Subject: Bench screw press for setting eyelets

Hello,

We supply bag makers, saddlers and framers. They need a hand screw press that sets eyelets, rivets and snaps in cloth, card and leather, one at a time, many times a day. We expect to sell 2,000 a year at a middle price. It will stand indoors on shop counters, in view of customers, so it should look the part.

The base may take up to 220 x 125 mm, and the press may be 380 mm high and weigh 5.5 kg. The handle may swing past the base, but must stay inside a 380 mm circle. Some users will clamp the press down; others will steady it with their free hand. Leave 30 mm for fingers between the handle's grip and the frame.

The tools must reach 30 mm in from the edge of the work, and leave 25 mm clear when open, with an eyelet standing ready. One swing of no more than 330 degrees should do the whole stroke. A steady pull of 100 N should give 1.5 kN at the tool. People will also slam it, so allow for peaks of 8 kN without lasting damage. Let go, it must stay open, because both hands are needed to load it.

Our customers own dies already: the upper ones have an M6 stud, the lower ones a 12.15 mm shank. Please include one pair for 4 mm eyelets (barrel 4.5 mm across and 4 mm long, domed flange 7.5 mm), for material up to 1.5 mm thick.

The maker is an iron foundry with its own machine shop. It moulds in plain two-part sand moulds, and its internal threading bars reach 38 mm deep.

Regards

# The design

**What the press has to do**

The opening sets the stroke. I need 25 mm clear above a standing 4 mm eyelet, plus room for an upper die with a pilot. A 35 mm stroke gives this.

There are two load cases. A steady 100 N on the handle must give 1.5 kN. A slammed stroke may peak at 8 kN, and everything between the die seat and the screw's nut must carry it. That peak also twists the screw, at a lever of about 9.5 mm with friction, by 76 N m. This equals 500 N at the grip, twice a hard pull of 250 N.

**Design decisions**

1. **A C-frame, so wide work can get in.** Two pillars would load the frame evenly, but work wider than the gap between them could not enter. A single column behind the die leaves the front and both sides open. It stands 37.5 mm from the screw's axis. The cove at its foot takes a little of that, leaving 36 mm at die height.

2. **A column deep enough for a slam.** The load is off-centre, so the column bends. It is 44.5 mm deep and 22.6 mm thick between its sunk panels. At 8 kN: 8000 × 59.75 / (22.6 × 44.5² / 6) + 8000 / (22.6 × 44.5) = 72 MPa, without counting the rear rib. A 30 mm column would see about 136 MPa, too near the roughly 200 MPa at which ordinary grey iron breaks.

3. **Six starts, to close in one swing.** A single-start screw of 7 mm pitch would hold itself open at a friction of 0.15, but needs five turns. Five starts give a 35 mm lead and a full 360 degrees, over the limit. Six give 42 mm and 300 degrees. The thread is 18 mm across, with a lead angle of 39 degrees at mid-depth. A 6.5 mm pitch would also pass, at 323 degrees, with about 7% more force. I keep 7 mm because the steeper screw runs back more freely.

4. **An arm that bends down.** The grip's centre is 152 mm from the axis. A 172 mm radius would just fit the 380 mm circle and give 13% more force. It would also put 13% more torque on the hand that steadies the press. A straight arm would hold the grip about 300 mm above the bench; the bend brings it down to about 200 mm, so a pull tips the press a third less. The grip is a 36 mm brass ball of 0.2 kg, whose speed adds to the hand's force.

5. **A spring to hold the steep screw up.** This screw does not lock, and would sink under about 8 N of moving weight. A light spring round the ram pushes up with 0.33 N/mm × 51 mm = 17 N when open, and 28 N when closed. A 5 mm rubber buffer on the ram meets the nut and ends the return.

6. **A ram that does not turn.** A turning die would twist the eyelet. The spindle's tip turns on a hard pad in the ram, and a key screw in a slot keeps the ram straight. Two dowels in a groove round the tip tie the ram to the spindle on the up stroke. They carry none of the pressing force.

7. **A nut held by its thread.** Pressing pushes the nut upward, so its flange cannot hold it. An M27 x 2 outside thread does: 8000 / (π × 25.7 × 7.5 × 0.5) = 26 MPa. The working torque tightens this thread, and a dog-point screw keeps it from backing out. The nut is 35 mm long, within reach of the 38 mm threading bar.

8. **One bore for both dies.** The ram's guide and the lower die's socket are the same 12.2 mm, reamed in line. The ram is ground to 12.17 mm, and lower dies have 12.15 mm shanks. The ram's nose is tapped M6 and stands 2 mm below the barrel, so wide upper dies clear it. With a die missing, a shoulder on the ram lands in the barrel after 36 mm: 8000 N / 84 mm² = 95 MPa.

9. **A wooden plinth.** Mahogany, 196.5 x 112 x 24 mm, gives the narrow iron foot a wider stance and a ledge for clamps. With black enamel and polished brass, it also suits a shop counter.

**Making it at 2,000 a year**

- Frame: grey iron, sand cast and parted on its centre plane, with 2 degrees of draft and 3 mm of stock on the sole and barrel top. The bores are machined from solid, so the mould needs no cores.
- Arm: drop forged in 42CrMo4 with 5 degrees of draft, then broached for the spindle's square, hardened and blackened.
- Spindle: turned in 42CrMo4, each start cut in turn. A neck lets the tool run out. The tip is hardened.
- Nut: phosphor bronze, turned and threaded.
- Ram: C45, turned, slotted and ground.
- Dies and thrust pad: O1 tool steel, turned, hardened and ground.
- Die holder: C45, turned and polished.
- Ball and finial: brass, turned and polished.
- Plinth: routed and varnished. Buffer: cut from NBR sheet. Spring: coiled with closed ends; it is 24 mm long when closed, against 15.6 mm solid.
- Bought: wood screws, washers, set screws, key screw, dowels, ball stud, rubber feet and, for the box, two screw clamps, which aren't in the model yet.

**Assembly**

1. Stick the feet to the plinth and screw the frame down.
2. Bond the lower die into its holder, drop the holder into the foot and tighten its screw.
3. Drop the spring into the barrel.
4. Run the spindle through the nut. Put the greased pad, buffer and upper die on the ram, push the ram over the spindle's tip and press in the dowels.
5. Lower this group into the barrel and tighten the nut with a pin spanner.
6. Drill the nut through the barrel's lock-screw hole, then fit the lock screw and key screw.
7. Screw the ball to the arm, set the arm on the square and tighten the finial, with thread locker.
8. Oil the screw and set an eyelet.

**Check against the brief**

- Base: 196.5 x 112 mm, of 220 x 125. Met.
- Height: 340.5 mm, of 380. Met.
- Handle's circle: 2 × (152 + 18) = 340 mm, of 380. Met.
- Mass: 4.5 kg by estimate, of 5.5. To be weighed.
- Finger room at the grip: over 40 mm, for 30. Met.
- Reach: 36 mm at die height, for 30. Met.
- Clear opening: 32 mm under the pilot, over 25 mm above an eyelet. Met.
- Swing: 300 degrees, of 330. Met.
- 1.5 kN from 100 N: **missed when the screw runs dry.** At a friction of 0.15, 100 × 152 / (8.25 × tan 47.8° + 0.15 × 2.9) = 1.6 kN, less about 0.05 kN for spring and key. At 0.2 it is about 1.4 kN. The screw must be kept oiled, and the force then measured, as 0.15 is a guess that leaves only 3% in hand. To close the miss, the arm's radius must grow towards 172 mm, which gives about 1.56 kN at 0.2.
- 8 kN peaks: in a single blow the column, at 72 MPa, and the nut's thread, at 26 MPa, stay well below breaking. The upper bridge from column to barrel, if it worked alone, would see 8000 × 27 / (22.6 × 23.8² / 6) = 101 MPa, half of what breaks the iron, but the window's curved corner raises this. That peak, and the iron's fatigue under repeated slams, must be worked out before release. The floor under the lower die sees 8000 / 35 = 227 MPa, and the spindle's square 217 MPa in torsion. Both are to be tested. Brass bar this thick can yield below 200 MPa, so the die holder is of C45 steel, which yields at about 300 MPa, at the cost of a brass shine.
- Stays open: 17 N of spring against 8 N of weight. Met. A dry screw may need the hand for the last of its return.
- Customers' dies: both fits met, but a pair must measure at least 11 mm from seat to ram, or the ram's shoulder lands first.
- 4 mm eyelets in 1.5 mm material: to be tested.
- Use many times a day: wear of screw, nut and thrust pad isn't shown, and must be worked out from the buyer's daily count.
- Two-part moulds and 38 mm threading bar: met.
- Middle price: not costed; this needs the buyer's target and the foundry's prices. Looks: for the customer to judge.

One weakness remains for users who don't clamp. A 100 N pull turns the press with 15 N m, and the rubber feet hold only about 44 N × 0.8 × 0.077 m = 2.7 N m. The free hand must hold the rest and keep the press from tipping, so hard pulls call for a clamp. Two screw clamps for the plinth's ledge must therefore come in the box with every press, to keep it from toppling on someone. They must open 80 mm, which takes the 32 mm of plinth and feet and a counter up to 48 mm thick. The pull that a free hand can safely hold must still be tried. If it is under 100 N, the buyer must be asked whether every user can clamp.

design.py (build123d, millimetres) builds the pieces and their assembly, and ends with product, the parts list, where each made piece names the folder of its shop programs. Its other words: bodies: what moves as one, the first standing still; joins: how the copies of a body hold; joints: a tree, each at 0 in the pose drawn; stops: copies that meet at the end of a range; loops: pins that close a linkage; springs: their two ends; order: each copy with the way it comes from, and how far; show: about six seconds of the product at work; yearly: how many are made in a year; spec: the ratings, loads, sizes and flows of such a product; lead: screwed in along its way.

FILE: design.py
"""Hand screw press for eyelets: an iron C-frame on a wooden plinth, a six-start screw, a sprung ram."""

from math import cos, radians, sin, sqrt, tan

from build123d import *


# Plinth and feet
PAD_TOP, PAD_SOLE, PAD_H = 20, 15.5, 8
PAD_XS, PAD_Y = (-23, 110), 38
PLINTH_FRONT, PLINTH_BACK, PLINTH_W, PLINTH_H = -66.5, 130, 112, 24
PLINTH_CORNER, PLINTH_EDGE = 5, 3
PILOT_D, DRIFT_D = 4.2, 16  # pilots for the screws; a way for a drift and for slugs under the die socket

# Frame: x from the screw's axis, z from the sole; it is parted at y = 0
DRAFT, EDGE_R, BLEND_R, COVE_R = 2, 1.2, 3, 2.5
STOCK = 3  # machining stock on the casting
FOOT_W, COLUMN_W, RIB_W, BRIDGE_W = 42, 25, 10, 12
FOOT_H, FOOT_BACK = 23, 100
NOSE_X, NOSE_R = -36, 12.5
LUG_H, LUG_X, LUG_Y, LUG_R, LUG_REACH = 17, 46.5, 29, 16, 40
TAIL_X, TAIL_R = 108, 12
MOUNT_D, SINK_D = 6.6, 12.2
SPOT_D, SPOT_Z = 15, 14.2  # the screws' heads sit on spot faces, since the cast lugs slope
SPOTS = [(LUG_X, -LUG_Y), (TAIL_X, 0), (LUG_X, LUG_Y)]
MOUNTS = [(NOSE_X, 0), *SPOTS]
THROAT, COLUMN_BACK, COLUMN_TOP = 37.5, 82, 193.5
PEDESTAL_Z, THROAT_R, BACK_COVE_R = 48.5, 18, 27
SIDE_COVE = [(20, 21.5), (15.2, 28.5, -12), (COLUMN_W / 2, PEDESTAL_Z, -80)]  # (y, z)
WINDOW_TOP, WINDOW_R = 171, 17
BORDER_W, BORDER_H, PANEL_Z = 2.5, 1.2, 49
FIELD_AT, FIELD_D, FIELD_DEPTH = (58, 170), 35, 1
RIB_BACK, RIB_R, RIB_BLEND = 98.5, 1800, 4
BRIDGE_Z, BRIDGE_H, BRIDGE_X, BRIDGE_R = 107, 23, 22, 18
BARREL_TOP, BARREL_END, BARREL_R, HEAD_R = 198, 71, 16, 20.2
# (r, z) or (r, z, radius of the arc that leads there; + bulges outward)
BARREL = [
    (0, BARREL_END), (BARREL_R, 88.5, 17.5), (BARREL_R, 95, 4.7), (BARREL_R, 106.5), (BARREL_R, 111.5, 3.6),
    (BARREL_R, 119), (BARREL_R, 125.5, 4.7), (BARREL_R, 152), (17.2, 155.5, -7), (17.2, 162.5, 4.8), (17.2, 163.5), (19, 164.5),
    (HEAD_R, 170.5, 4.3), (HEAD_R, 191.5), (19.5, 197, 3.8), (17, BARREL_TOP), (16, BARREL_TOP + STOCK - 0.6), (0, BARREL_TOP + STOCK),
]
SEAT_D, SEAT_Z = 22, 25  # boss under the die holder
GUIDE_D = 12.2  # ram guide and the standard 12.2 seat for lower dies
MOUTH_Z, OIL_D, OIL_Z = 74, 2, 109  # the barrel's faced nose; the oil hole in its middle ring
CHAMBER_D, CHAMBER_Z = 24, 97
SOCKET_D, SOCKET_L = 28, 12
NUT_M, NUT_PITCH, NUT_TAP_Z, NUT_DRILL_Z = 27, 2, 171.5, 168  # M27 x 2
LOCK_M, LOCK_L, LOCK_Z = 5, 8, 190
CLAMP_M, CLAMP_L, CLAMP_Z = 6, 16, 15.5
KEY_M, KEY_L, KEY_Z, KEY_SPOT_D, KEY_SPOT_Y, DOG_D, DOG_L = 5, 8, 91.5, 8, 15, 3.5, 2.5
CROSS_HOLES = [(LOCK_M, LOCK_Z, -1), (OIL_D, OIL_Z, -1), (CLAMP_M, CLAMP_Z, -1), (KEY_M, KEY_Z, 1)]  # size, height, side

# Slotted screws; their heads as (r, z)
WOOD_D, WOOD_SLOT, KEY_SLOT, SLOT_DEPTH, NOSE_SCREW_L, LUG_SCREW_L = 6, 1.6, 0.8, 1.6, 40, 35
WASHER_D, WASHER_BORE, WASHER_H = 12, 6.4, 1.6  # in the spot faces
FLAT_HEAD = [(3, -2.5), (5.5, 0), (5.5, 0.5), (0, 0.5)]
PAN_HEAD = [(3, 0), (6, 0), (6, 2.6), (5, 3.6, 1), (0, 3.6)]
ROUND_HEAD = [(3, 0), (6, 0), (6, 0.5), (0, 4.2, 6.8)]
KEY_HEAD = [(2.5, 0), (3.25, 0), (3.25, 2), (0, 2.7, 8)]

# Screw: trapezoidal, right hand
SCREW_D, ROOT_D, PITCH, STARTS, FLANK = 18, 14.5, 7, 6, 30
LEAD = PITCH * STARTS
NUT_BORE, NUT_ROOT_D = 15, 18.5
SCREW_GAP, NUT_GAP = 3, 3.1  # widths of the grooves' floors

# Nut: z from the flange's underside
FLANGE_H = 12
SPIGOT_D, SPIGOT_L, NUT_L, NUT_RELIEF_D, NUT_RELIEF_L = SOCKET_D - 0.2, SOCKET_L - 1, 23, 24, 3
NUT_SINK_D = 19  # keeps the thread's ends off the buffer
FLANGE = [(15.6, 0), (15.6, 4.2, 3), (15.6, 5.2), (16.1, 10.5, -5.5), (16.1, 11.5), (15.6, FLANGE_H)]
# Radial holes (d, depth, r, z, side): one for the lock screw's dog, drilled through the barrel once the nut is tight;
# one for a DIN 1810 B pin spanner
NUT_HOLES = [(DOG_D + 0.1, DOG_L + 0.2, SPIGOT_D / 2, LOCK_Z - BARREL_TOP, -1), (4.2, 3.5, 15, 7.5, 1)]

# Spindle: z from its tip
TIP_D, TIP_L, TIP_FACE_D, TIP_RELIEF, CENTRE_D = 12, 15.5, 8, 0.5, 3  # the centre hole holds the thrust face's grease
GROOVE_D, GROOVE_W, GROOVE_Z, GROOVE_R = 6.2, 3.6, 5.5, 1
THREAD_TOP, NECK_D, NECK_TOP, COLLAR_Z, SHOULDER_Z = 79.5, 13.5, 86.5, 91, 98
COLLAR = [(NECK_D / 2, THREAD_TOP), (NECK_D / 2, NECK_TOP - 1), (7.5, NECK_TOP + 1, -3), (SCREW_D / 2, COLLAR_Z + 1, 8), (SCREW_D / 2, SHOULDER_Z)]
SQUARE, SQUARE_PLAY, SQUARE_D, SQUARE_L = 12, 0.1, 16, 15
STUD_M, STUD_L, STUD_RELIEF_D, STUD_RELIEF_L, STUD_CHAMFER = 6, 10, 4.6, 2, 0.7

# Arm: z from the hub's underside
HUB_D, HUB_H, ROOT_L, ROOT_W, ROOT_H = 30, 16, 39, 14, 15
BAR_D, BAR_END_D, BAR_Z, BAR_RUN, BEND_R, BEND, BAR_DROP = 13.5, 12, 8.7, 91.5, 51, 80, 43
FORGE_DRAFT, FORGE_STOCK = 5, 2.5
BALL_D = 36
BALL_FLAT = sqrt(BALL_D**2 - BAR_END_D**2) / 2
BALL_STUD_L, BALL_TAP, BALL_DRILL = 25, 14.5, 18  # a stud joins ball and arm
BAR_WAY = Vector(cos(radians(BEND)), 0, -sin(radians(BEND)))
BEND_END = Vector(BAR_RUN + BEND_R * sin(radians(BEND)), 0, BAR_Z - BEND_R * (1 - cos(radians(BEND))))
BAR_END = Plane(BEND_END + BAR_WAY * BAR_DROP, x_dir=(0, 1, 0), z_dir=-BAR_WAY)

# Finial
FINIAL_H = 34.5
FINIAL_TAP, FINIAL_DRILL = 11, 13.5
FINIAL = [
    (9, 0), (9, 4), (8.5, 4.5), (5.6, 11.7, -6), (6.5, 12.6), (6.5, 13.2), (5.9, 14.2), (7.9, 22.3, 7.2),
    (7.1, 23), (6.7, 28), (0, FINIAL_H, 6.7),
]

# Ram, thrust pad, swivel pins, buffer and return spring: z from the ram's nose
STEM_D, RAM_L, RAM_HEAD_D, RAM_HEAD_L = GUIDE_D - 0.03, 98, CHAMBER_D - 1, 14
STOP_D, OVERRUN = 16, 1  # with a die out, this shoulder lands on the chamber's floor, so far past the stroke
POCKET_D, POCKET_L, THRUST_D, THRUST_H = TIP_D + 1, 13, TIP_D + 0.7, 3  # packed with grease
PIN_D, PIN_L, PIN_X, PIN_HOLE, PIN_FLAT_W = 3, 18, 5, 2.98, 6  # pressed flush with a flat, the pins lie centred
STEM_RELIEF_D, STEM_RELIEF_L = 11.6, 2
SLOT_W, SLOT_FLOOR, SLOT_SPARE = 3.7, 4, 1.5
BUFFER_D, BUFFER_BORE, BUFFER_H = RAM_HEAD_D, TIP_D + 0.6, 5  # 60 Shore A
DIE_TAP, DIE_DRILL = 11, 14  # the standard M6 socket for upper dies
WIRE, SPRING_D, COILS, SPRING_FREE = 1.3, 22, 10, 110  # 17 N open and 28 N closed, against 8 N of weight

# Dies for 4 mm eyelets (barrel 4.5 across and 4 long, domed flange 7.5): the eyelet stands on its flange, work and washer go over its barrel
EYELET_BORE = 4
UPPER_D, UPPER_L = 12, 2.5
UPPER_STUD_L, FLATS = 9.5, 10
SPIKE_D, SPIKE_L, SPIKE_LEAD, ROLL_R, ROLL_DEPTH = EYELET_BORE - 0.2, 3, 0.8, 1, 0.8  # the upper die's pilot and rolling groove
HOLDER_D, HOLDER_H, STEP_D, STEP_H = 28, 5, 17.5, 4
SHANK_D, SHANK_L, KNOCK_D = GUIDE_D - 0.05, 18, 5  # the standard 12.15 shank
WAIST_D, WAIST_W, WAIST_Z = 10, 7, CLAMP_Z - SEAT_Z  # the holder screw bites here, clear of the fit
LOWER_D, LOWER_PROUD, CUP_R, CUP_DEPTH = 9, 0.5, 1, 0.4
LOWER_L, LOWER_PLAY, LOWER_BREAK = 6, 0.04, 0.3
BREAK = 0.5  # chamfer on turned edges

# Heights above the frame's sole, with the press open
RAM_Z = BARREL_TOP - NUT_L - BUFFER_H - RAM_L  # its nose stays below the barrel's mouth, so dies of any width clear it
TIP_Z = RAM_Z + RAM_L - POCKET_L + THRUST_H
HUB_Z = TIP_Z + SHOULDER_Z
ANVIL_Z = SEAT_Z + HOLDER_H + STEP_H + LOWER_PROUD
SPRING_L = RAM_Z + RAM_L - RAM_HEAD_L - CHAMBER_Z
STROKE = RAM_Z - UPPER_L - ANVIL_Z
SWING = 360 * STROKE / LEAD
PIN_Z = TIP_Z + GROOVE_Z - RAM_Z
STOP_Z = CHAMBER_Z - RAM_Z + STROKE + OVERRUN
SLOT_FROM, SLOT_TO = KEY_Z - RAM_Z - BUFFER_H, KEY_Z - RAM_Z + STROKE + OVERRUN + SLOT_SPARE  # its ends never reach the key

UP = (Align.CENTER, Align.CENTER, Align.MIN)
DOWN = (Align.CENTER, Align.CENTER, Align.MAX)


def outline(points):
    """A closed face through points (u, v) or (u, v, radius of the arc that leads there, + anticlockwise)."""
    with BuildSketch(mode=Mode.PRIVATE) as sketch:
        with BuildLine():
            for a, b in zip(points, points[1:] + points[:1]):
                if len(b) > 2:
                    RadiusArc(a[:2], b[:2], -b[2])
                else:
                    Line(a[:2], b[:2])
        make_face()
    return sketch.sketch


def turned(points):
    """The solid that an outline (r, z) sweeps about z."""
    with BuildPart(mode=Mode.PRIVATE) as body:
        with BuildSketch(Plane.XZ):
            add(outline(points))
        revolve(axis=Axis.Z)
    return body.part


def drafted(points, width, draft=DRAFT):
    """An outline (x, z), drawn out with draft to both sides of the parting."""
    with BuildPart(mode=Mode.PRIVATE) as body:
        with BuildSketch(Plane.XZ):
            add(outline(points))
        extrude(amount=width / 2, taper=draft)
        mirror(about=Plane.XZ)
    return body.part


def drilled(d, depth):
    """A plain blind hole, sunk from z = 0 toward -z, with the drill's point; it starts clear of a hollow face."""
    return turned([(0, 2), (0, -depth - d / 2 * tan(radians(31))), (d / 2, -depth), (d / 2, 2)])


def blind_hole(d, tap_depth, drill_depth):
    """A blind M6 hole, sunk from z = 0 toward +z, with the drill's point."""
    core = (d - 1) / 2
    return turned([(0, 0), (d / 2, 0), (d / 2, tap_depth), (core, tap_depth), (core, drill_depth), (0, drill_depth + core * tan(radians(31)))])


def helical(inner_d, outer_d, width, start, length, middle):
    """A screw's body from z = start: its ridges are this wide at the crest, and one crosses +x at z = middle."""
    step, flank_ds = 360 / STARTS, (inner_d, (inner_d + outer_d) / 2, outer_d)
    half = lambda d: 180 * (width + (outer_d - d) * tan(radians(FLANK / 2))) / LEAD
    at = lambda d, angle: Vector(d / 2, 0).rotate(Axis.Z, angle + 360 * (start - middle) / LEAD)
    with BuildSketch(Plane.XY.offset(start), mode=Mode.PRIVATE) as section:
        with BuildLine():
            for a in range(0, 360, 360 // STARTS):
                ThreePointArc(*[at(d, a - half(d)) for d in flank_ds])
                ThreePointArc(*[at(outer_d, a + k * half(outer_d)) for k in (-1, 0, 1)])
                ThreePointArc(*[at(d, a + half(d)) for d in flank_ds])
                ThreePointArc(*[at(inner_d, a + b) for b in (half(inner_d), step / 2, step - half(inner_d))])
        make_face()
    return Solid.extrude_linear_with_rotation(section.sketch.face(), (0, 0, start), (0, 0, length), 360 * length / LEAD)


def web(plan, elevation):
    """A part of the casting: half its plan (x, y), cut to its drafted elevation (x, z), the edges between the two rounded."""
    with BuildPart(mode=Mode.PRIVATE) as body:
        with BuildSketch(Plane.XY.offset(-2 * STOCK)):
            add(outline(plan))
        extrude(amount=2 * BARREL_TOP)
        add(drafted(elevation, PLINTH_W), mode=Mode.INTERSECT)
        fillet([e for e in body.edges() if e.center().Y > 1 and e.bounding_box().min.Z > 0 and e.bounding_box().size.X > 0.5], EDGE_R)
        mirror(about=Plane.XZ)
    return body.part


def make_column():
    """Coved pedestal, column and upper bridge, with the sunk panel inside its border, and the round field."""
    toe, heel, root, window = THROAT - THROAT_R, RIB_BACK, FOOT_H - 0.3, THROAT - WINDOW_R
    with BuildPart(mode=Mode.PRIVATE) as column:
        add(drafted([
            (toe, LUG_H), (heel, LUG_H), (heel, root), (COLUMN_BACK, PEDESTAL_Z, -BACK_COVE_R), (COLUMN_BACK, COLUMN_TOP),
            (0, COLUMN_TOP), (0, WINDOW_TOP), (window, WINDOW_TOP), (THROAT, WINDOW_TOP - WINDOW_R, -WINDOW_R),
            (THROAT, root + THROAT_R), (toe, root, -THROAT_R)], FOOT_W))
        with BuildSketch(Plane.YZ):
            add(outline([(0, 0), (SIDE_COVE[0][0], 0), *SIDE_COVE, (COLUMN_W / 2, BARREL_TOP), (0, BARREL_TOP)]))
        extrude(amount=FOOT_BACK, both=True, mode=Mode.INTERSECT)
        corners = [e for e in column.edges() if e.bounding_box().min.Y > 1 and e.center().Z > FOOT_H and e.center().X > 1]
        fillet([e for e in corners if e.center().Z > PEDESTAL_Z + 1 or e.bounding_box().size.Z > 1], EDGE_R)
        face = Plane.XZ.offset(-COLUMN_W / 2)
        with BuildSketch(face):
            front, back, top, low = THROAT + BORDER_W, COLUMN_BACK - BORDER_W, COLUMN_TOP - BORDER_W, WINDOW_TOP + BORDER_W
            add(outline([(front, PANEL_Z), (back, PANEL_Z), (back, top), (BARREL_R / 2, top), (BARREL_R / 2, low), (window, low),
                         (front, WINDOW_TOP - WINDOW_R, -WINDOW_R - BORDER_W)]))
        extrude(amount=BORDER_H, taper=40, mode=Mode.SUBTRACT)
        with Locations(face.offset(BORDER_H) * Pos(FIELD_AT)):
            Cone(FIELD_D / 2, FIELD_D / 2 - FIELD_DEPTH, FIELD_DEPTH, align=UP, mode=Mode.SUBTRACT)
        mirror(about=Plane.XZ)
    return column.part


def make_casting():
    """The frame as it leaves the sand, with stock on sole, die seat and barrel."""
    side, lean = FOOT_W / 2, tan(radians(DRAFT))
    slab = lambda height: [(PLINTH_FRONT, -STOCK), (PLINTH_BACK, -STOCK), (PLINTH_BACK, height), (PLINTH_FRONT, height)]
    with BuildPart(mode=Mode.PRIVATE) as casting:
        add(make_column())
        add(turned(BARREL))
        # rear rib, flared into the column
        root, half = COLUMN_BACK - 1, RIB_W / 2
        elevation = [(root - 5, LUG_H), (RIB_BACK, LUG_H), (COLUMN_BACK + 0.3, COLUMN_TOP - 3, RIB_R), (root - 5, COLUMN_TOP - 3)]
        add(web([(root, 0), (FOOT_BACK, 0), (FOOT_BACK, half), (root + RIB_BLEND, half), (root, half + RIB_BLEND - 1, -RIB_BLEND)], elevation))
        # lower bridge, flared into barrel and column
        near, far, half = BARREL_R - 4, THROAT + 1, BRIDGE_W / 2
        rise = lambda x: BRIDGE_H / 2 + BRIDGE_R - sqrt(BRIDGE_R**2 - (x - BRIDGE_X) ** 2)
        add(web([(near, 0), (far, 0), (far, half + 2.5), (far - 4.5, half, -5), (near + 6, half), (near, half + 2.5, -8.5)],
                [(near - 1, BRIDGE_Z - rise(near - 1)), (far + 1, BRIDGE_Z - rise(far + 1), -BRIDGE_R),
                 (far + 1, BRIDGE_Z + rise(far + 1)), (near - 1, BRIDGE_Z + rise(near - 1), -BRIDGE_R)]))
        # foot, round about the die, with its nose
        neck, blend = -sqrt((side + BLEND_R) ** 2 - (NOSE_R + BLEND_R) ** 2), side / (side + BLEND_R)
        add(web([(FOOT_BACK + side * lean, 0), (FOOT_BACK, side - BLEND_R * (1 - lean)), (FOOT_BACK - BLEND_R, side, BLEND_R), (0, side),
                 (neck * blend, (NOSE_R + BLEND_R) * blend, side), (neck, NOSE_R, -BLEND_R), (NOSE_X, NOSE_R), (NOSE_X - NOSE_R, 0, NOSE_R)], slab(FOOT_H)))
        # side lugs and tail, coved into the foot
        left, right, waist = LUG_X - LUG_R, LUG_X + LUG_R, LUG_REACH - LUG_R + 1
        add(web([(right + 5, 0), (right + 5, side - 2), (right, waist, -6), (LUG_X, LUG_REACH, LUG_R), (left, waist, LUG_R),
                 (left - 5, side - 2, -6), (left - 5, 0)], slab(LUG_H)))
        add(web([(TAIL_X + TAIL_R, 0), (TAIL_X, TAIL_R, TAIL_R), (FOOT_BACK + COVE_R, TAIL_R),
                 (FOOT_BACK - 0.5, TAIL_R + BLEND_R, -BLEND_R), (FOOT_BACK - 0.5, 0)], slab(LUG_H)))
        cove = lambda u, z: [(u - 1, z - 1), (u + COVE_R, z - 1), (u + COVE_R, z - 0.2), (u - 0.2, z + COVE_R, -COVE_R - 0.3), (u - 1, z + COVE_R)]
        add(drafted(cove(FOOT_BACK + side * lean, LUG_H), 2 * (TAIL_R - EDGE_R)))
        with BuildSketch(Plane.YZ.offset(LUG_X)):
            add(outline(cove(side, LUG_H - side * lean)))
            mirror(about=Plane.YZ)
        extrude(amount=LUG_R - EDGE_R, both=True)
        # boss for the die
        add(turned([(0, LUG_H), (SEAT_D / 2 + 2.5, LUG_H), (SEAT_D / 2 + 2.5, FOOT_H - 0.7), (SEAT_D / 2, SEAT_Z, -3), (SEAT_D / 2 - 0.5, SEAT_Z + 1.7), (0, SEAT_Z + 2.2)]))
        # blend of the upper bridge into the barrel
        junction = sqrt(HEAD_R**2 - (COLUMN_W / 2 - BORDER_H) ** 2)
        fillet([casting.edges().sort_by_distance((junction, y, (WINDOW_TOP + COLUMN_TOP) / 2))[0] for y in (-COLUMN_W / 2, COLUMN_W / 2)], BLEND_R)
    return casting.part


def make_frame():
    with BuildPart() as frame:
        add(make_casting())
        # sole, barrel top and nose, die seat, spot faces
        split(bisect_by=Plane.XY)
        split(bisect_by=Plane.XY.offset(BARREL_TOP), keep=Keep.BOTTOM)
        with Locations((0, 0, MOUTH_Z)):
            Cylinder(BARREL_R, STOCK, align=DOWN, mode=Mode.SUBTRACT)
        with Locations((0, 0, SEAT_Z)):
            Cylinder(SEAT_D / 2 + 1, STOCK, align=UP, mode=Mode.SUBTRACT)
        with Locations([(x, y, SPOT_Z) for x, y in SPOTS]):
            Cylinder(SPOT_D / 2, FOOT_H, align=UP, mode=Mode.SUBTRACT)
        with Locations(MOUNTS):
            Cylinder(MOUNT_D / 2, FOOT_H + 1, align=UP, mode=Mode.SUBTRACT)
        with Locations((NOSE_X, 0, FOOT_H)):
            Cone(0, SINK_D / 2, SINK_D / 2, align=DOWN, mode=Mode.SUBTRACT)
        # die socket and ram guide, spring chamber, nut seat
        Cylinder(GUIDE_D / 2, BARREL_TOP, align=UP, mode=Mode.SUBTRACT)
        with Locations((0, 0, BARREL_TOP)):
            for d, z in ((CHAMBER_D, CHAMBER_Z), (NUT_M - NUT_PITCH, NUT_DRILL_Z), (NUT_M, NUT_TAP_Z), (SOCKET_D, BARREL_TOP - SOCKET_L)):
                Cylinder(d / 2, BARREL_TOP - z, align=DOWN, mode=Mode.SUBTRACT)
        # cross holes
        for d, z, side in CROSS_HOLES:
            with Locations(Plane((0, 0, z), z_dir=(0, side, 0))):
                Cylinder(d / 2, FOOT_W, align=UP, mode=Mode.SUBTRACT)
        with Locations(Plane((0, KEY_SPOT_Y, KEY_Z), z_dir=(0, 1, 0))):
            Cylinder(KEY_SPOT_D / 2, STOCK, align=UP, mode=Mode.SUBTRACT)
    return frame.part


def make_plinth():
    with BuildPart() as plinth:
        with BuildSketch() as plan:
            half, centre = PLINTH_W / 2, PLINTH_FRONT + PLINTH_W / 2
            add(outline([(PLINTH_BACK, -half), (PLINTH_BACK, half), (centre, half), (PLINTH_FRONT, 0, half), (centre, -half, half)]))
            fillet(plan.vertices().group_by(Axis.X)[-1], PLINTH_CORNER)
        extrude(amount=PLINTH_H)
        fillet(plinth.edges().filter_by(Axis.Z, reverse=True), PLINTH_EDGE)
        with Locations([(x, y, PLINTH_H) for x, y in MOUNTS]):
            Hole(PILOT_D / 2)
        with Locations((0, 0, PLINTH_H)):
            Hole(DRIFT_D / 2)
    return plinth.part

def make_nut():
    with BuildPart() as nut:
        relief = -SPIGOT_L
        add(turned([
            (0, -NUT_L), (NUT_M / 2 - 1.5, -NUT_L), (NUT_M / 2, 1.5 - NUT_L), (NUT_M / 2, relief - NUT_RELIEF_L), (NUT_RELIEF_D / 2, relief - NUT_RELIEF_L),
            (NUT_RELIEF_D / 2, relief), (SPIGOT_D / 2, relief), (SPIGOT_D / 2, 0), *FLANGE, (0, FLANGE_H)]))
        add(helical(NUT_BORE, NUT_ROOT_D, NUT_GAP, -NUT_L - 1, NUT_L + FLANGE_H + 2, TIP_Z - BARREL_TOP), mode=Mode.SUBTRACT)
        with Locations((0, 0, -NUT_L)):
            Cone(NUT_SINK_D / 2, 0, NUT_SINK_D / 2, align=UP, mode=Mode.SUBTRACT)
        for d, depth, r, z, side in NUT_HOLES:
            with Locations(Plane((0, side * r, z), z_dir=(0, side, 0))):
                add(drilled(d, depth), mode=Mode.SUBTRACT)
    return nut.part


def make_spindle():
    with BuildPart() as spindle:
        crest = PITCH - SCREW_GAP - (SCREW_D - ROOT_D) * tan(radians(FLANK / 2))
        add(helical(ROOT_D, SCREW_D, crest, TIP_L, THREAD_TOP - TIP_L, 0))
        low, high, tip, neck = GROOVE_Z - GROOVE_W / 2, GROOVE_Z + GROOVE_W / 2, TIP_D / 2, GROOVE_D / 2
        # the thread's lead-in, at 45 degrees from the tip
        add(turned([(tip - 1, TIP_L - 1), (SCREW_D, TIP_L - 1), (2 * tip, TIP_L + tip)]), mode=Mode.SUBTRACT)
        # tip with its centre hole, small thrust face and swivel groove
        add(turned([
            (0, CENTRE_D / 2 / tan(radians(30))), (CENTRE_D / 2, 0), (TIP_FACE_D / 2, 0), (tip, TIP_RELIEF), (tip, low), (neck + GROOVE_R, low),
            (neck, low + GROOVE_R, -GROOVE_R), (neck, high - GROOVE_R), (neck + GROOVE_R, high, -GROOVE_R), (tip, high), (tip, TIP_L), (0, TIP_L)]))
        # neck and collar
        add(turned([(0, THREAD_TOP), *COLLAR, (0, SHOULDER_Z)]))
        # drive square and stud
        with BuildSketch(Plane.XY.offset(SHOULDER_Z)):
            Circle(SQUARE_D / 2)
            Rectangle(SQUARE - SQUARE_PLAY, SQUARE - SQUARE_PLAY, mode=Mode.INTERSECT)
        extrude(amount=SQUARE_L)
        with Locations((0, 0, SHOULDER_Z + SQUARE_L)):
            add(make_stud(STUD_L))
    return spindle.part


def make_stud(length):
    """An M6 stud on z = 0, with its relief and chamfer."""
    r, neck = STUD_M / 2, STUD_RELIEF_D / 2
    return turned([(0, 0), (neck, 0), (neck, STUD_RELIEF_L), (r, STUD_RELIEF_L), (r, length - STUD_CHAMFER), (r - STUD_CHAMFER, length), (0, length)])


def make_forging():
    """The arm as it leaves the dies, with stock on the hub and on the bar's end."""
    with BuildPart(mode=Mode.PRIVATE) as forging:
        with BuildSketch(Plane.XY.offset(-HUB_H)) as plan:
            Circle(HUB_D / 2)
            Polygon((0, -ROOT_W / 2), (ROOT_L - 1.5, -ROOT_W / 2), (ROOT_L, 0), (ROOT_L - 1.5, ROOT_W / 2), (0, ROOT_W / 2), align=None)
            fillet([v for v in plan.vertices() if 0 < v.X < HUB_D / 2], BLEND_R)
        extrude(amount=3 * HUB_H)
        low, high, hub = -FORGE_STOCK, HUB_H + FORGE_STOCK, HUB_D / 2 + 1
        add(drafted([(-hub, low), (hub - 3, low), (hub + 1, 0.1), (ROOT_L + 1, HUB_H - ROOT_H),
                     (ROOT_L + 1, HUB_H - 0.1), (hub + 1, HUB_H - 0.1), (hub - 3, high), (-hub, high)], HUB_D + 2, FORGE_DRAFT), mode=Mode.INTERSECT)
        with BuildLine(Plane.XZ) as path:
            run = Line((ROOT_L - 3, BAR_Z), (BAR_RUN, BAR_Z))
            JernArc(run @ 1, run % 1, BEND_R, -BEND)
        with BuildSketch(Plane.YZ.offset(ROOT_L - 3) * Pos(0, BAR_Z)):
            Circle(BAR_D / 2)
        sweep(path=path.wire())
        with Locations(BAR_END):
            add(turned([(0, -FORGE_STOCK), (BAR_END_D / 2 - 1, -1.5), (BAR_END_D / 2, 0), (BAR_D / 2, BAR_DROP), (0, BAR_DROP)]))
    return forging.part


def make_arm():
    with BuildPart() as arm:
        add(make_forging())
        split(bisect_by=Plane.XY.offset(HUB_H), keep=Keep.BOTTOM)
        Box(2 * ROOT_L, 2 * HUB_D, HUB_H, align=DOWN, mode=Mode.SUBTRACT)
        Box(SQUARE, SQUARE, HUB_H, align=UP, mode=Mode.SUBTRACT)
        split(bisect_by=BAR_END)
        with Locations(BAR_END):
            add(blind_hole(STUD_M, BALL_TAP, BALL_DRILL), mode=Mode.SUBTRACT)
    return arm.part


def make_ball():
    with BuildPart() as ball:
        with Locations((0, 0, BALL_FLAT)):
            Sphere(BALL_D / 2)
        split(bisect_by=Plane.XY)
        add(blind_hole(STUD_M, BALL_TAP, BALL_DRILL), mode=Mode.SUBTRACT)
    return ball.part


def make_finial():
    with BuildPart() as finial:
        add(turned([(0, 0), *FINIAL]))
        add(blind_hole(STUD_M, FINIAL_TAP, FINIAL_DRILL), mode=Mode.SUBTRACT)
    return finial.part


def make_ram():
    with BuildPart() as ram:
        Cylinder(STEM_D / 2, STOP_Z - STEM_RELIEF_L, align=UP)
        Cylinder(STEM_RELIEF_D / 2, RAM_L, align=UP)
        with Locations((0, 0, RAM_L)):
            Cylinder(STOP_D / 2, RAM_L - STOP_Z, align=DOWN)
            Cylinder(RAM_HEAD_D / 2, RAM_HEAD_L, align=DOWN)
        rims = ram.edges().filter_by(GeomType.CIRCLE).group_by(Axis.Z)
        chamfer(rims[0] + rims[-1], BREAK)
        with Locations((0, 0, RAM_L)):
            Cylinder(POCKET_D / 2, POCKET_L, align=DOWN, mode=Mode.SUBTRACT)
        with Locations((0, (PIN_L + RAM_HEAD_D) / 2, PIN_Z)):
            Box(RAM_HEAD_D, RAM_HEAD_D, PIN_FLAT_W, mode=Mode.SUBTRACT)
        with Locations([Plane.XZ * Pos(side * PIN_X, PIN_Z) for side in (-1, 1)]):
            Cylinder(PIN_HOLE / 2, RAM_HEAD_D + 1, mode=Mode.SUBTRACT)
        with BuildSketch(Plane.XZ.offset(-SLOT_FLOOR)):
            with Locations((0, (SLOT_FROM + SLOT_TO) / 2)):
                SlotCenterToCenter(SLOT_TO - SLOT_FROM, SLOT_W, rotation=90)
        extrude(amount=-STEM_D, mode=Mode.SUBTRACT)
        add(blind_hole(STUD_M, DIE_TAP, DIE_DRILL), mode=Mode.SUBTRACT)
    return ram.part


def make_thrust_pad():
    with BuildPart() as pad:
        Cylinder(THRUST_D / 2, THRUST_H, align=UP)
        chamfer(pad.edges().filter_by(GeomType.CIRCLE), BREAK)
    return pad.part


def make_buffer():
    with BuildPart() as buffer:
        Cylinder(BUFFER_D / 2, BUFFER_H, align=UP)
        Hole(BUFFER_BORE / 2)
    return buffer.part


def make_spring():
    with BuildPart() as spring:
        with BuildSketch():
            Circle(SPRING_D / 2)
            Circle(SPRING_D / 2 - WIRE, mode=Mode.SUBTRACT)
        extrude(amount=SPRING_L)
    return spring.part


def make_upper_die():
    with BuildPart() as die:
        # the pilot runs without a step into the groove that rolls the barrel
        r, lip = SPIKE_D / 2, sqrt(ROLL_DEPTH * (2 * ROLL_R - ROLL_DEPTH))
        add(turned([
            (0, -SPIKE_L), (r - SPIKE_LEAD, -SPIKE_L), (r, SPIKE_LEAD - SPIKE_L), (r, ROLL_DEPTH - ROLL_R), (r + ROLL_R, ROLL_DEPTH, -ROLL_R),
            (r + ROLL_R + lip, 0, -ROLL_R), (UPPER_D / 2 - BREAK, 0), (UPPER_D / 2, BREAK), (UPPER_D / 2, UPPER_L), (0, UPPER_L)]))
        with Locations([(0, side * (FLATS + UPPER_D) / 2) for side in (-1, 1)]):
            Box(UPPER_D, UPPER_D, UPPER_L, align=UP, mode=Mode.SUBTRACT)
        with Locations((0, 0, UPPER_L)):
            add(make_stud(UPPER_STUD_L))
    return die.part


def make_holder():
    with BuildPart() as holder:
        Cylinder(SHANK_D / 2, SHANK_L, align=DOWN)
        Cylinder(HOLDER_D / 2, HOLDER_H, align=UP)
        Cylinder(STEP_D / 2, HOLDER_H + STEP_H, align=UP)
        rims = holder.edges().filter_by(GeomType.CIRCLE).group_by(Axis.Z)
        chamfer([rim.sort_by(SortBy.RADIUS)[-1] for rim in rims], BREAK)
        with BuildSketch(Plane.XY.offset(WAIST_Z)):
            Circle(HOLDER_D / 2)
            Circle(WAIST_D / 2, mode=Mode.SUBTRACT)
        extrude(amount=WAIST_W / 2, both=True, mode=Mode.SUBTRACT)
        with Locations((0, 0, HOLDER_H + STEP_H)):
            CounterBoreHole(KNOCK_D / 2, LOWER_D / 2, LOWER_L - LOWER_PROUD)
    return holder.part


def make_lower_die():
    with BuildPart() as die:
        Cylinder((LOWER_D - LOWER_PLAY) / 2, LOWER_L, align=DOWN)
        chamfer(die.edges().sort_by(Axis.Z)[0], LOWER_BREAK)
        # a ring cup centres the eyelet's flange; the raised centre has an eye for the pilot
        with Locations((0, 0, CUP_R - CUP_DEPTH)):
            Torus(EYELET_BORE / 2 + CUP_R, CUP_R, mode=Mode.SUBTRACT)
        Hole(EYELET_BORE / 2)
    return die.part


# Bought parts


def make_slotted_screw(shank, head, slot):
    """Shank and head as outlines (r, z), from the tip up."""
    with BuildPart() as screw:
        add(turned(shank + head))
        with Locations((0, 0, head[-1][1] - SLOT_DEPTH)):
            Box(slot, 3 * WOOD_D, WOOD_D, align=UP, mode=Mode.SUBTRACT)
    return screw.part


def make_wood_screw(head, length):
    return make_slotted_screw([(0, -length), (WOOD_D / 2, WOOD_D - length)], head, WOOD_SLOT)


def make_key_screw():
    tip = -KEY_L - DOG_L
    return make_slotted_screw([(0, tip), (DOG_D / 2, tip), (DOG_D / 2, -KEY_L), (KEY_M / 2, BREAK - KEY_L)], KEY_HEAD, KEY_SLOT)


def make_set_screw(d, length, dog=False):
    with BuildPart() as screw:
        Cylinder(d / 2, length - DOG_L * dog, align=DOWN)
        chamfer(screw.edges().sort_by(Axis.Z)[0], 0.12 * d)
        if dog:
            Cylinder(DOG_D / 2, length, align=DOWN)
        with BuildSketch():
            RegularPolygon(d / 4, 6, major_radius=False)
        extrude(amount=-d / 2, mode=Mode.SUBTRACT)
    return screw.part


def make_pin():
    with BuildPart() as pin:
        Cylinder(PIN_D / 2, PIN_L)
        chamfer(pin.edges().filter_by(GeomType.CIRCLE), 0.1 * PIN_D)
    return pin.part


def make_washer():
    with BuildPart() as washer:
        Cylinder(WASHER_D / 2, WASHER_H, align=UP)
        Hole(WASHER_BORE / 2)
    return washer.part


def make_ball_stud():
    with BuildPart() as stud:
        Cylinder(STUD_M / 2, BALL_STUD_L, align=DOWN)
    return stud.part


def make_pad():
    with BuildPart() as pad:
        with BuildSketch():
            RectangleRounded(PAD_SOLE, PAD_SOLE, 1)
        with BuildSketch(Plane.XY.offset(PAD_H)):
            RectangleRounded(PAD_TOP, PAD_TOP, 1)
        loft()
    return pad.part


SOLE = PAD_H + PLINTH_H


def on_axis(z):
    return Location((0, 0, SOLE + z))


def radial(z, r, side):
    """A place r from the screw's axis, its z pointing out along -y or +y."""
    return on_axis(z) * Rot(-90 * side, 0, 0) * Pos(0, 0, r)


if __name__ == "__main__":
    pad, pin, washer, side_screw = make_pad(), make_pin(), make_washer(), make_wood_screw(PAN_HEAD, LUG_SCREW_L)
    bar_end = on_axis(HUB_Z) * BAR_END.location
    assembly = Compound(children=[
        Location((0, 0, PAD_H)) * make_plinth(),  # Plinth-1
        *[Location((x, side * PAD_Y, 0)) * pad for x in PAD_XS for side in (-1, 1)],  # Foot
        on_axis(0) * make_frame(),  # Frame-1
        on_axis(FOOT_H - SINK_D / 2 + FLAT_HEAD[1][0]) * Pos(NOSE_X, 0) * make_wood_screw(FLAT_HEAD, NOSE_SCREW_L),  # Front screw-1
        *[on_axis(SPOT_Z) * Pos(x, y) * washer for x, y in SPOTS],  # Washer
        *[on_axis(SPOT_Z + WASHER_H) * Pos(LUG_X, side * LUG_Y) * Rot(0, 0, 90) * side_screw for side in (-1, 1)],  # Side screw
        on_axis(SPOT_Z + WASHER_H) * Pos(TAIL_X, 0) * Rot(0, 0, 90) * make_wood_screw(ROUND_HEAD, LUG_SCREW_L),  # Rear screw-1
        on_axis(BARREL_TOP) * make_nut(),  # Nut-1
        radial(LOCK_Z, SPIGOT_D / 2 + LOCK_L - DOG_L, -1) * make_set_screw(LOCK_M, LOCK_L, dog=True),  # Nut lock screw-1
        on_axis(TIP_Z) * make_spindle(),  # Spindle-1
        on_axis(HUB_Z) * make_arm(),  # Arm-1
        on_axis(HUB_Z + HUB_H) * make_finial(),  # Finial-1
        bar_end * Pos(0, 0, BALL_STUD_L / 2) * make_ball_stud(),  # Ball stud-1
        bar_end * Rot(180, 0, 0) * make_ball(),  # Ball-1
        on_axis(RAM_Z) * make_ram(),  # Ram-1
        on_axis(RAM_Z + RAM_L) * make_buffer(),  # Buffer-1
        on_axis(TIP_Z - THRUST_H) * make_thrust_pad(),  # Thrust pad-1
        *[radial(RAM_Z + PIN_Z, 0, 1) * Pos(side * PIN_X, 0) * pin for side in (-1, 1)],  # Swivel pin
        radial(KEY_Z, KEY_SPOT_Y, 1) * make_key_screw(),  # Key screw-1
        on_axis(CHAMBER_Z) * make_spring(),  # Return spring-1
        on_axis(RAM_Z - UPPER_L) * make_upper_die(),  # Upper die-1
        on_axis(SEAT_Z) * make_holder(),  # Die holder-1
        on_axis(ANVIL_Z) * make_lower_die(),  # Lower die-1
        radial(CLAMP_Z, WAIST_D / 2 + CLAMP_L, -1) * make_set_screw(CLAMP_M, CLAMP_L),  # Holder screw-1
    ])


def thread(male, d, pitch, z0, z1):
    return {"male": male, "d": d, "pitch": pitch, "from": [0, 0, z0], "to": [0, 0, z1]}


def wood_screw(name, length):
    return {"bought": f"{name} {WOOD_D}x{length}", "material": "brass", "finish": "brass", "threads": [thread(True, WOOD_D, -2.6, -0.35 * length, -length)]}


ABOVE, BELOW, NEAR, FAR = [0, 0, 1], [0, 0, -1], [0, -1, 0], [0, 1, 0]
FEET = [f"Foot-{k}" for k in (1, 2, 3, 4)]
PINS = ["Swivel pin-1", "Swivel pin-2"]

product = {
    "name": "Hand screw press for eyelets",
    "yearly": 2000,
    "pieces": {
        "Plinth": {"folder": "plinth", "material": "mahogany", "finish": "mahogany"},
        "Frame": {"folder": "frame", "material": "cast iron", "finish": "black paint",
                  "threads": [thread(False, NUT_M, NUT_PITCH, BARREL_TOP - SOCKET_L, NUT_TAP_Z)]},
        "Nut": {"folder": "nut", "material": "phosphor bronze", "finish": "bronze",
                "threads": [thread(True, NUT_M, NUT_PITCH, -NUT_L, -SPIGOT_L - NUT_RELIEF_L)]},
        "Spindle": {"folder": "spindle", "material": "alloy steel 42CrMo4", "finish": "blackened steel",
                    "threads": [thread(True, STUD_M, 1, SHOULDER_Z + SQUARE_L + STUD_RELIEF_L, SHOULDER_Z + SQUARE_L + STUD_L)]},
        "Arm": {"folder": "arm", "material": "alloy steel 42CrMo4", "finish": "blackened steel"},
        "Finial": {"folder": "finial", "material": "brass C360", "finish": "brass", "threads": [thread(False, STUD_M, 1, 0, FINIAL_TAP)]},
        "Ball": {"folder": "ball", "material": "brass C360", "finish": "brass"},
        "Ram": {"folder": "ram", "material": "steel C45", "finish": "steel", "threads": [thread(False, STUD_M, 1, 0, DIE_TAP)]},
        "Thrust pad": {"folder": "thrust_pad", "material": "tool steel O1", "finish": "steel"},
        "Buffer": {"folder": "buffer", "material": "rubber NBR", "finish": "black rubber"},
        "Return spring": {"folder": "return_spring", "material": "spring steel", "finish": "steel"},
        "Upper die": {"folder": "upper_die", "material": "tool steel O1", "finish": "blackened steel",
                      "threads": [thread(True, STUD_M, 1, UPPER_L + STUD_RELIEF_L, UPPER_L + UPPER_STUD_L)]},
        "Die holder": {"folder": "die_holder", "material": "steel C45", "finish": "steel"},
        "Lower die": {"folder": "lower_die", "material": "tool steel O1", "finish": "steel"},
        "Foot": {"bought": "self-adhesive square rubber foot 20 x 20 x 8", "material": "rubber", "finish": "#e3d5b0 rubber"},
        "Front screw": wood_screw("DIN 97 slotted countersunk wood screw", NOSE_SCREW_L),
        "Side screw": wood_screw("slotted pan head wood screw", LUG_SCREW_L),
        "Rear screw": wood_screw("DIN 96 slotted round head wood screw", LUG_SCREW_L),
        "Washer": {"bought": f"ISO7089 M{WOOD_D}", "finish": "brass"},
        "Nut lock screw": {"bought": f"ISO 4028 dog point set screw M{LOCK_M}x{LOCK_L}", "material": "steel", "finish": "blackened steel",
                           "threads": [thread(True, LOCK_M, 0.8, 0, DOG_L - LOCK_L)]},
        "Holder screw": {"bought": f"ISO4026 M{CLAMP_M}x{CLAMP_L}", "finish": "blackened steel"},
        "Key screw": {"bought": f"DIN 922 slotted dog point screw M{KEY_M}x{KEY_L}", "material": "steel", "finish": "blackened steel",
                      "threads": [thread(True, KEY_M, 0.8, 0, -KEY_L)]},
        "Swivel pin": {"bought": f"hardened dowel pin ISO 8734 {PIN_D}x{PIN_L}", "material": "bearing steel 100Cr6", "finish": "steel"},
        "Ball stud": {"bought": f"ROD M{STUD_M}x{BALL_STUD_L}"},
    },
    "bodies": {
        "frame": ["Frame-1"],
        "screw": ["Spindle-1", "Arm-1", "Finial-1", "Ball stud-1", "Ball-1"],
        "ram": ["Ram-1", "Buffer-1", "Thrust pad-1", *PINS, "Upper die-1"],
    },
    "joins": [
        *[[foot, "Plinth-1", "glue"] for foot in FEET],
        *[[pin, "Ram-1", "press"] for pin in PINS],
        ["Lower die-1", "Die holder-1", "glue"],  # retaining compound; the seat's floor takes the load
        # medium thread locker
        ["Nut lock screw-1", "Frame-1", "glue"], ["Key screw-1", "Frame-1", "glue"],
        ["Ball stud-1", "Arm-1", "glue"], ["Ball stud-1", "Ball-1", "glue"], ["Finial-1", "Spindle-1", "glue"],
    ],
    "joints": [  # the steep screw doesn't lock itself: the light spring bears its weight and eases it back up, until the buffer meets the nut
        {"name": "swing", "type": "screw", "on": "frame", "moves": "screw", "at": [0, 0, SOLE + BARREL_TOP], "axis": BELOW, "pitch": LEAD, "range": [0, SWING]},
        {"name": "stroke", "type": "slide", "on": "frame", "moves": "ram", "at": [0, 0, SOLE + KEY_Z], "axis": BELOW, "range": [0, STROKE]},
    ],
    "loops": [{"between": ["screw", "ram"], "at": [0, 0, SOLE + TIP_Z], "axis": ABOVE}],  # the swivel
    "stops": [
        {"joint": "swing", "at": 0, "between": ["Buffer-1", "Nut-1"]},
        {"joint": "swing", "at": SWING, "between": ["Upper die-1", "Lower die-1"]},
    ],
    "springs": [{"copy": "Return spring-1", "from": ["frame", [0, 0, SOLE + CHAMBER_Z]], "to": ["ram", [0, 0, SOLE + CHAMBER_Z + SPRING_L]]}],

    "order": [
        {"put": ["Plinth-1"]},
        {"put": FEET, "from": BELOW, "travel": 10},
        {"put": ["Frame-1"], "from": ABOVE, "travel": 20},
        {"put": ["Washer-1", "Washer-2", "Washer-3"], "from": ABOVE, "travel": 10},
        {"put": ["Front screw-1", "Side screw-1", "Side screw-2", "Rear screw-1"], "from": ABOVE, "travel": NOSE_SCREW_L + 2},
        {"group": "anvil", "steps": [{"put": ["Die holder-1"]}, {"put": ["Lower die-1"], "from": ABOVE, "travel": 10}]},
        {"put": ["@anvil"], "path": [[0, 0, SHANK_L + 1], [0, -50, 0]]},
        {"put": ["Holder screw-1"], "from": NEAR, "travel": 20},
        {"put": ["Return spring-1"], "from": ABOVE, "travel": 105},
        {"group": "ram", "steps": [
            {"put": ["Ram-1"]},
            {"put": ["Thrust pad-1"], "from": ABOVE, "travel": 15},
            {"put": ["Buffer-1"], "from": ABOVE, "travel": 10},
            {"put": ["Upper die-1"], "from": BELOW, "travel": 10}]},
        {"group": "drive", "steps": [
            {"put": ["Nut-1"]},
            {"put": ["Spindle-1"], "from": ABOVE, "travel": 55, "lead": LEAD, "at": [0, 0, SOLE + BARREL_TOP]},
            {"put": ["@ram"], "from": BELOW, "travel": 20},
            {"put": PINS, "from": FAR, "travel": 20}]},
        {"put": ["@drive"], "from": ABOVE, "travel": 135},  # the nut is screwed the last 11, against the spring, with a pin spanner
        {"put": ["Nut lock screw-1"], "from": NEAR, "travel": 10},
        {"put": ["Key screw-1"], "from": FAR, "travel": 15},
        {"group": "handle", "steps": [
            {"put": ["Arm-1"]},
            {"put": ["Ball stud-1"], "from": BAR_WAY, "travel": 15},
            {"put": ["Ball-1"], "from": BAR_WAY, "travel": 15}]},
        {"put": ["@handle"], "from": ABOVE, "travel": 30},
        {"put": ["Finial-1"], "from": ABOVE, "travel": 15},
    ],
    "show": [{"move": {"swing": SWING}, "seconds": 2}, {"move": {"swing": 0}, "seconds": 1.5}, {"move": {"swing": SWING}, "seconds": 1.2}, {"move": {"swing": 0}, "seconds": 1.3}],
    "spec": {
        "work": [{"drive": "swing", "by": "arm", "out": "stroke", "travel": STROKE, "newtons": 1500}],  # from 100 N, with the frame held or the plinth clamped
        "loads": [{"joint": "swing", "newtons": 250}, {"joint": "stroke", "newtons": 8000}],  # a hand's full pull; the peak of a blow
        "size": [None, PLINTH_W, 340],
        "grams": 4500,
        "mates": [["Ram-1", "M6"]],
    },
}
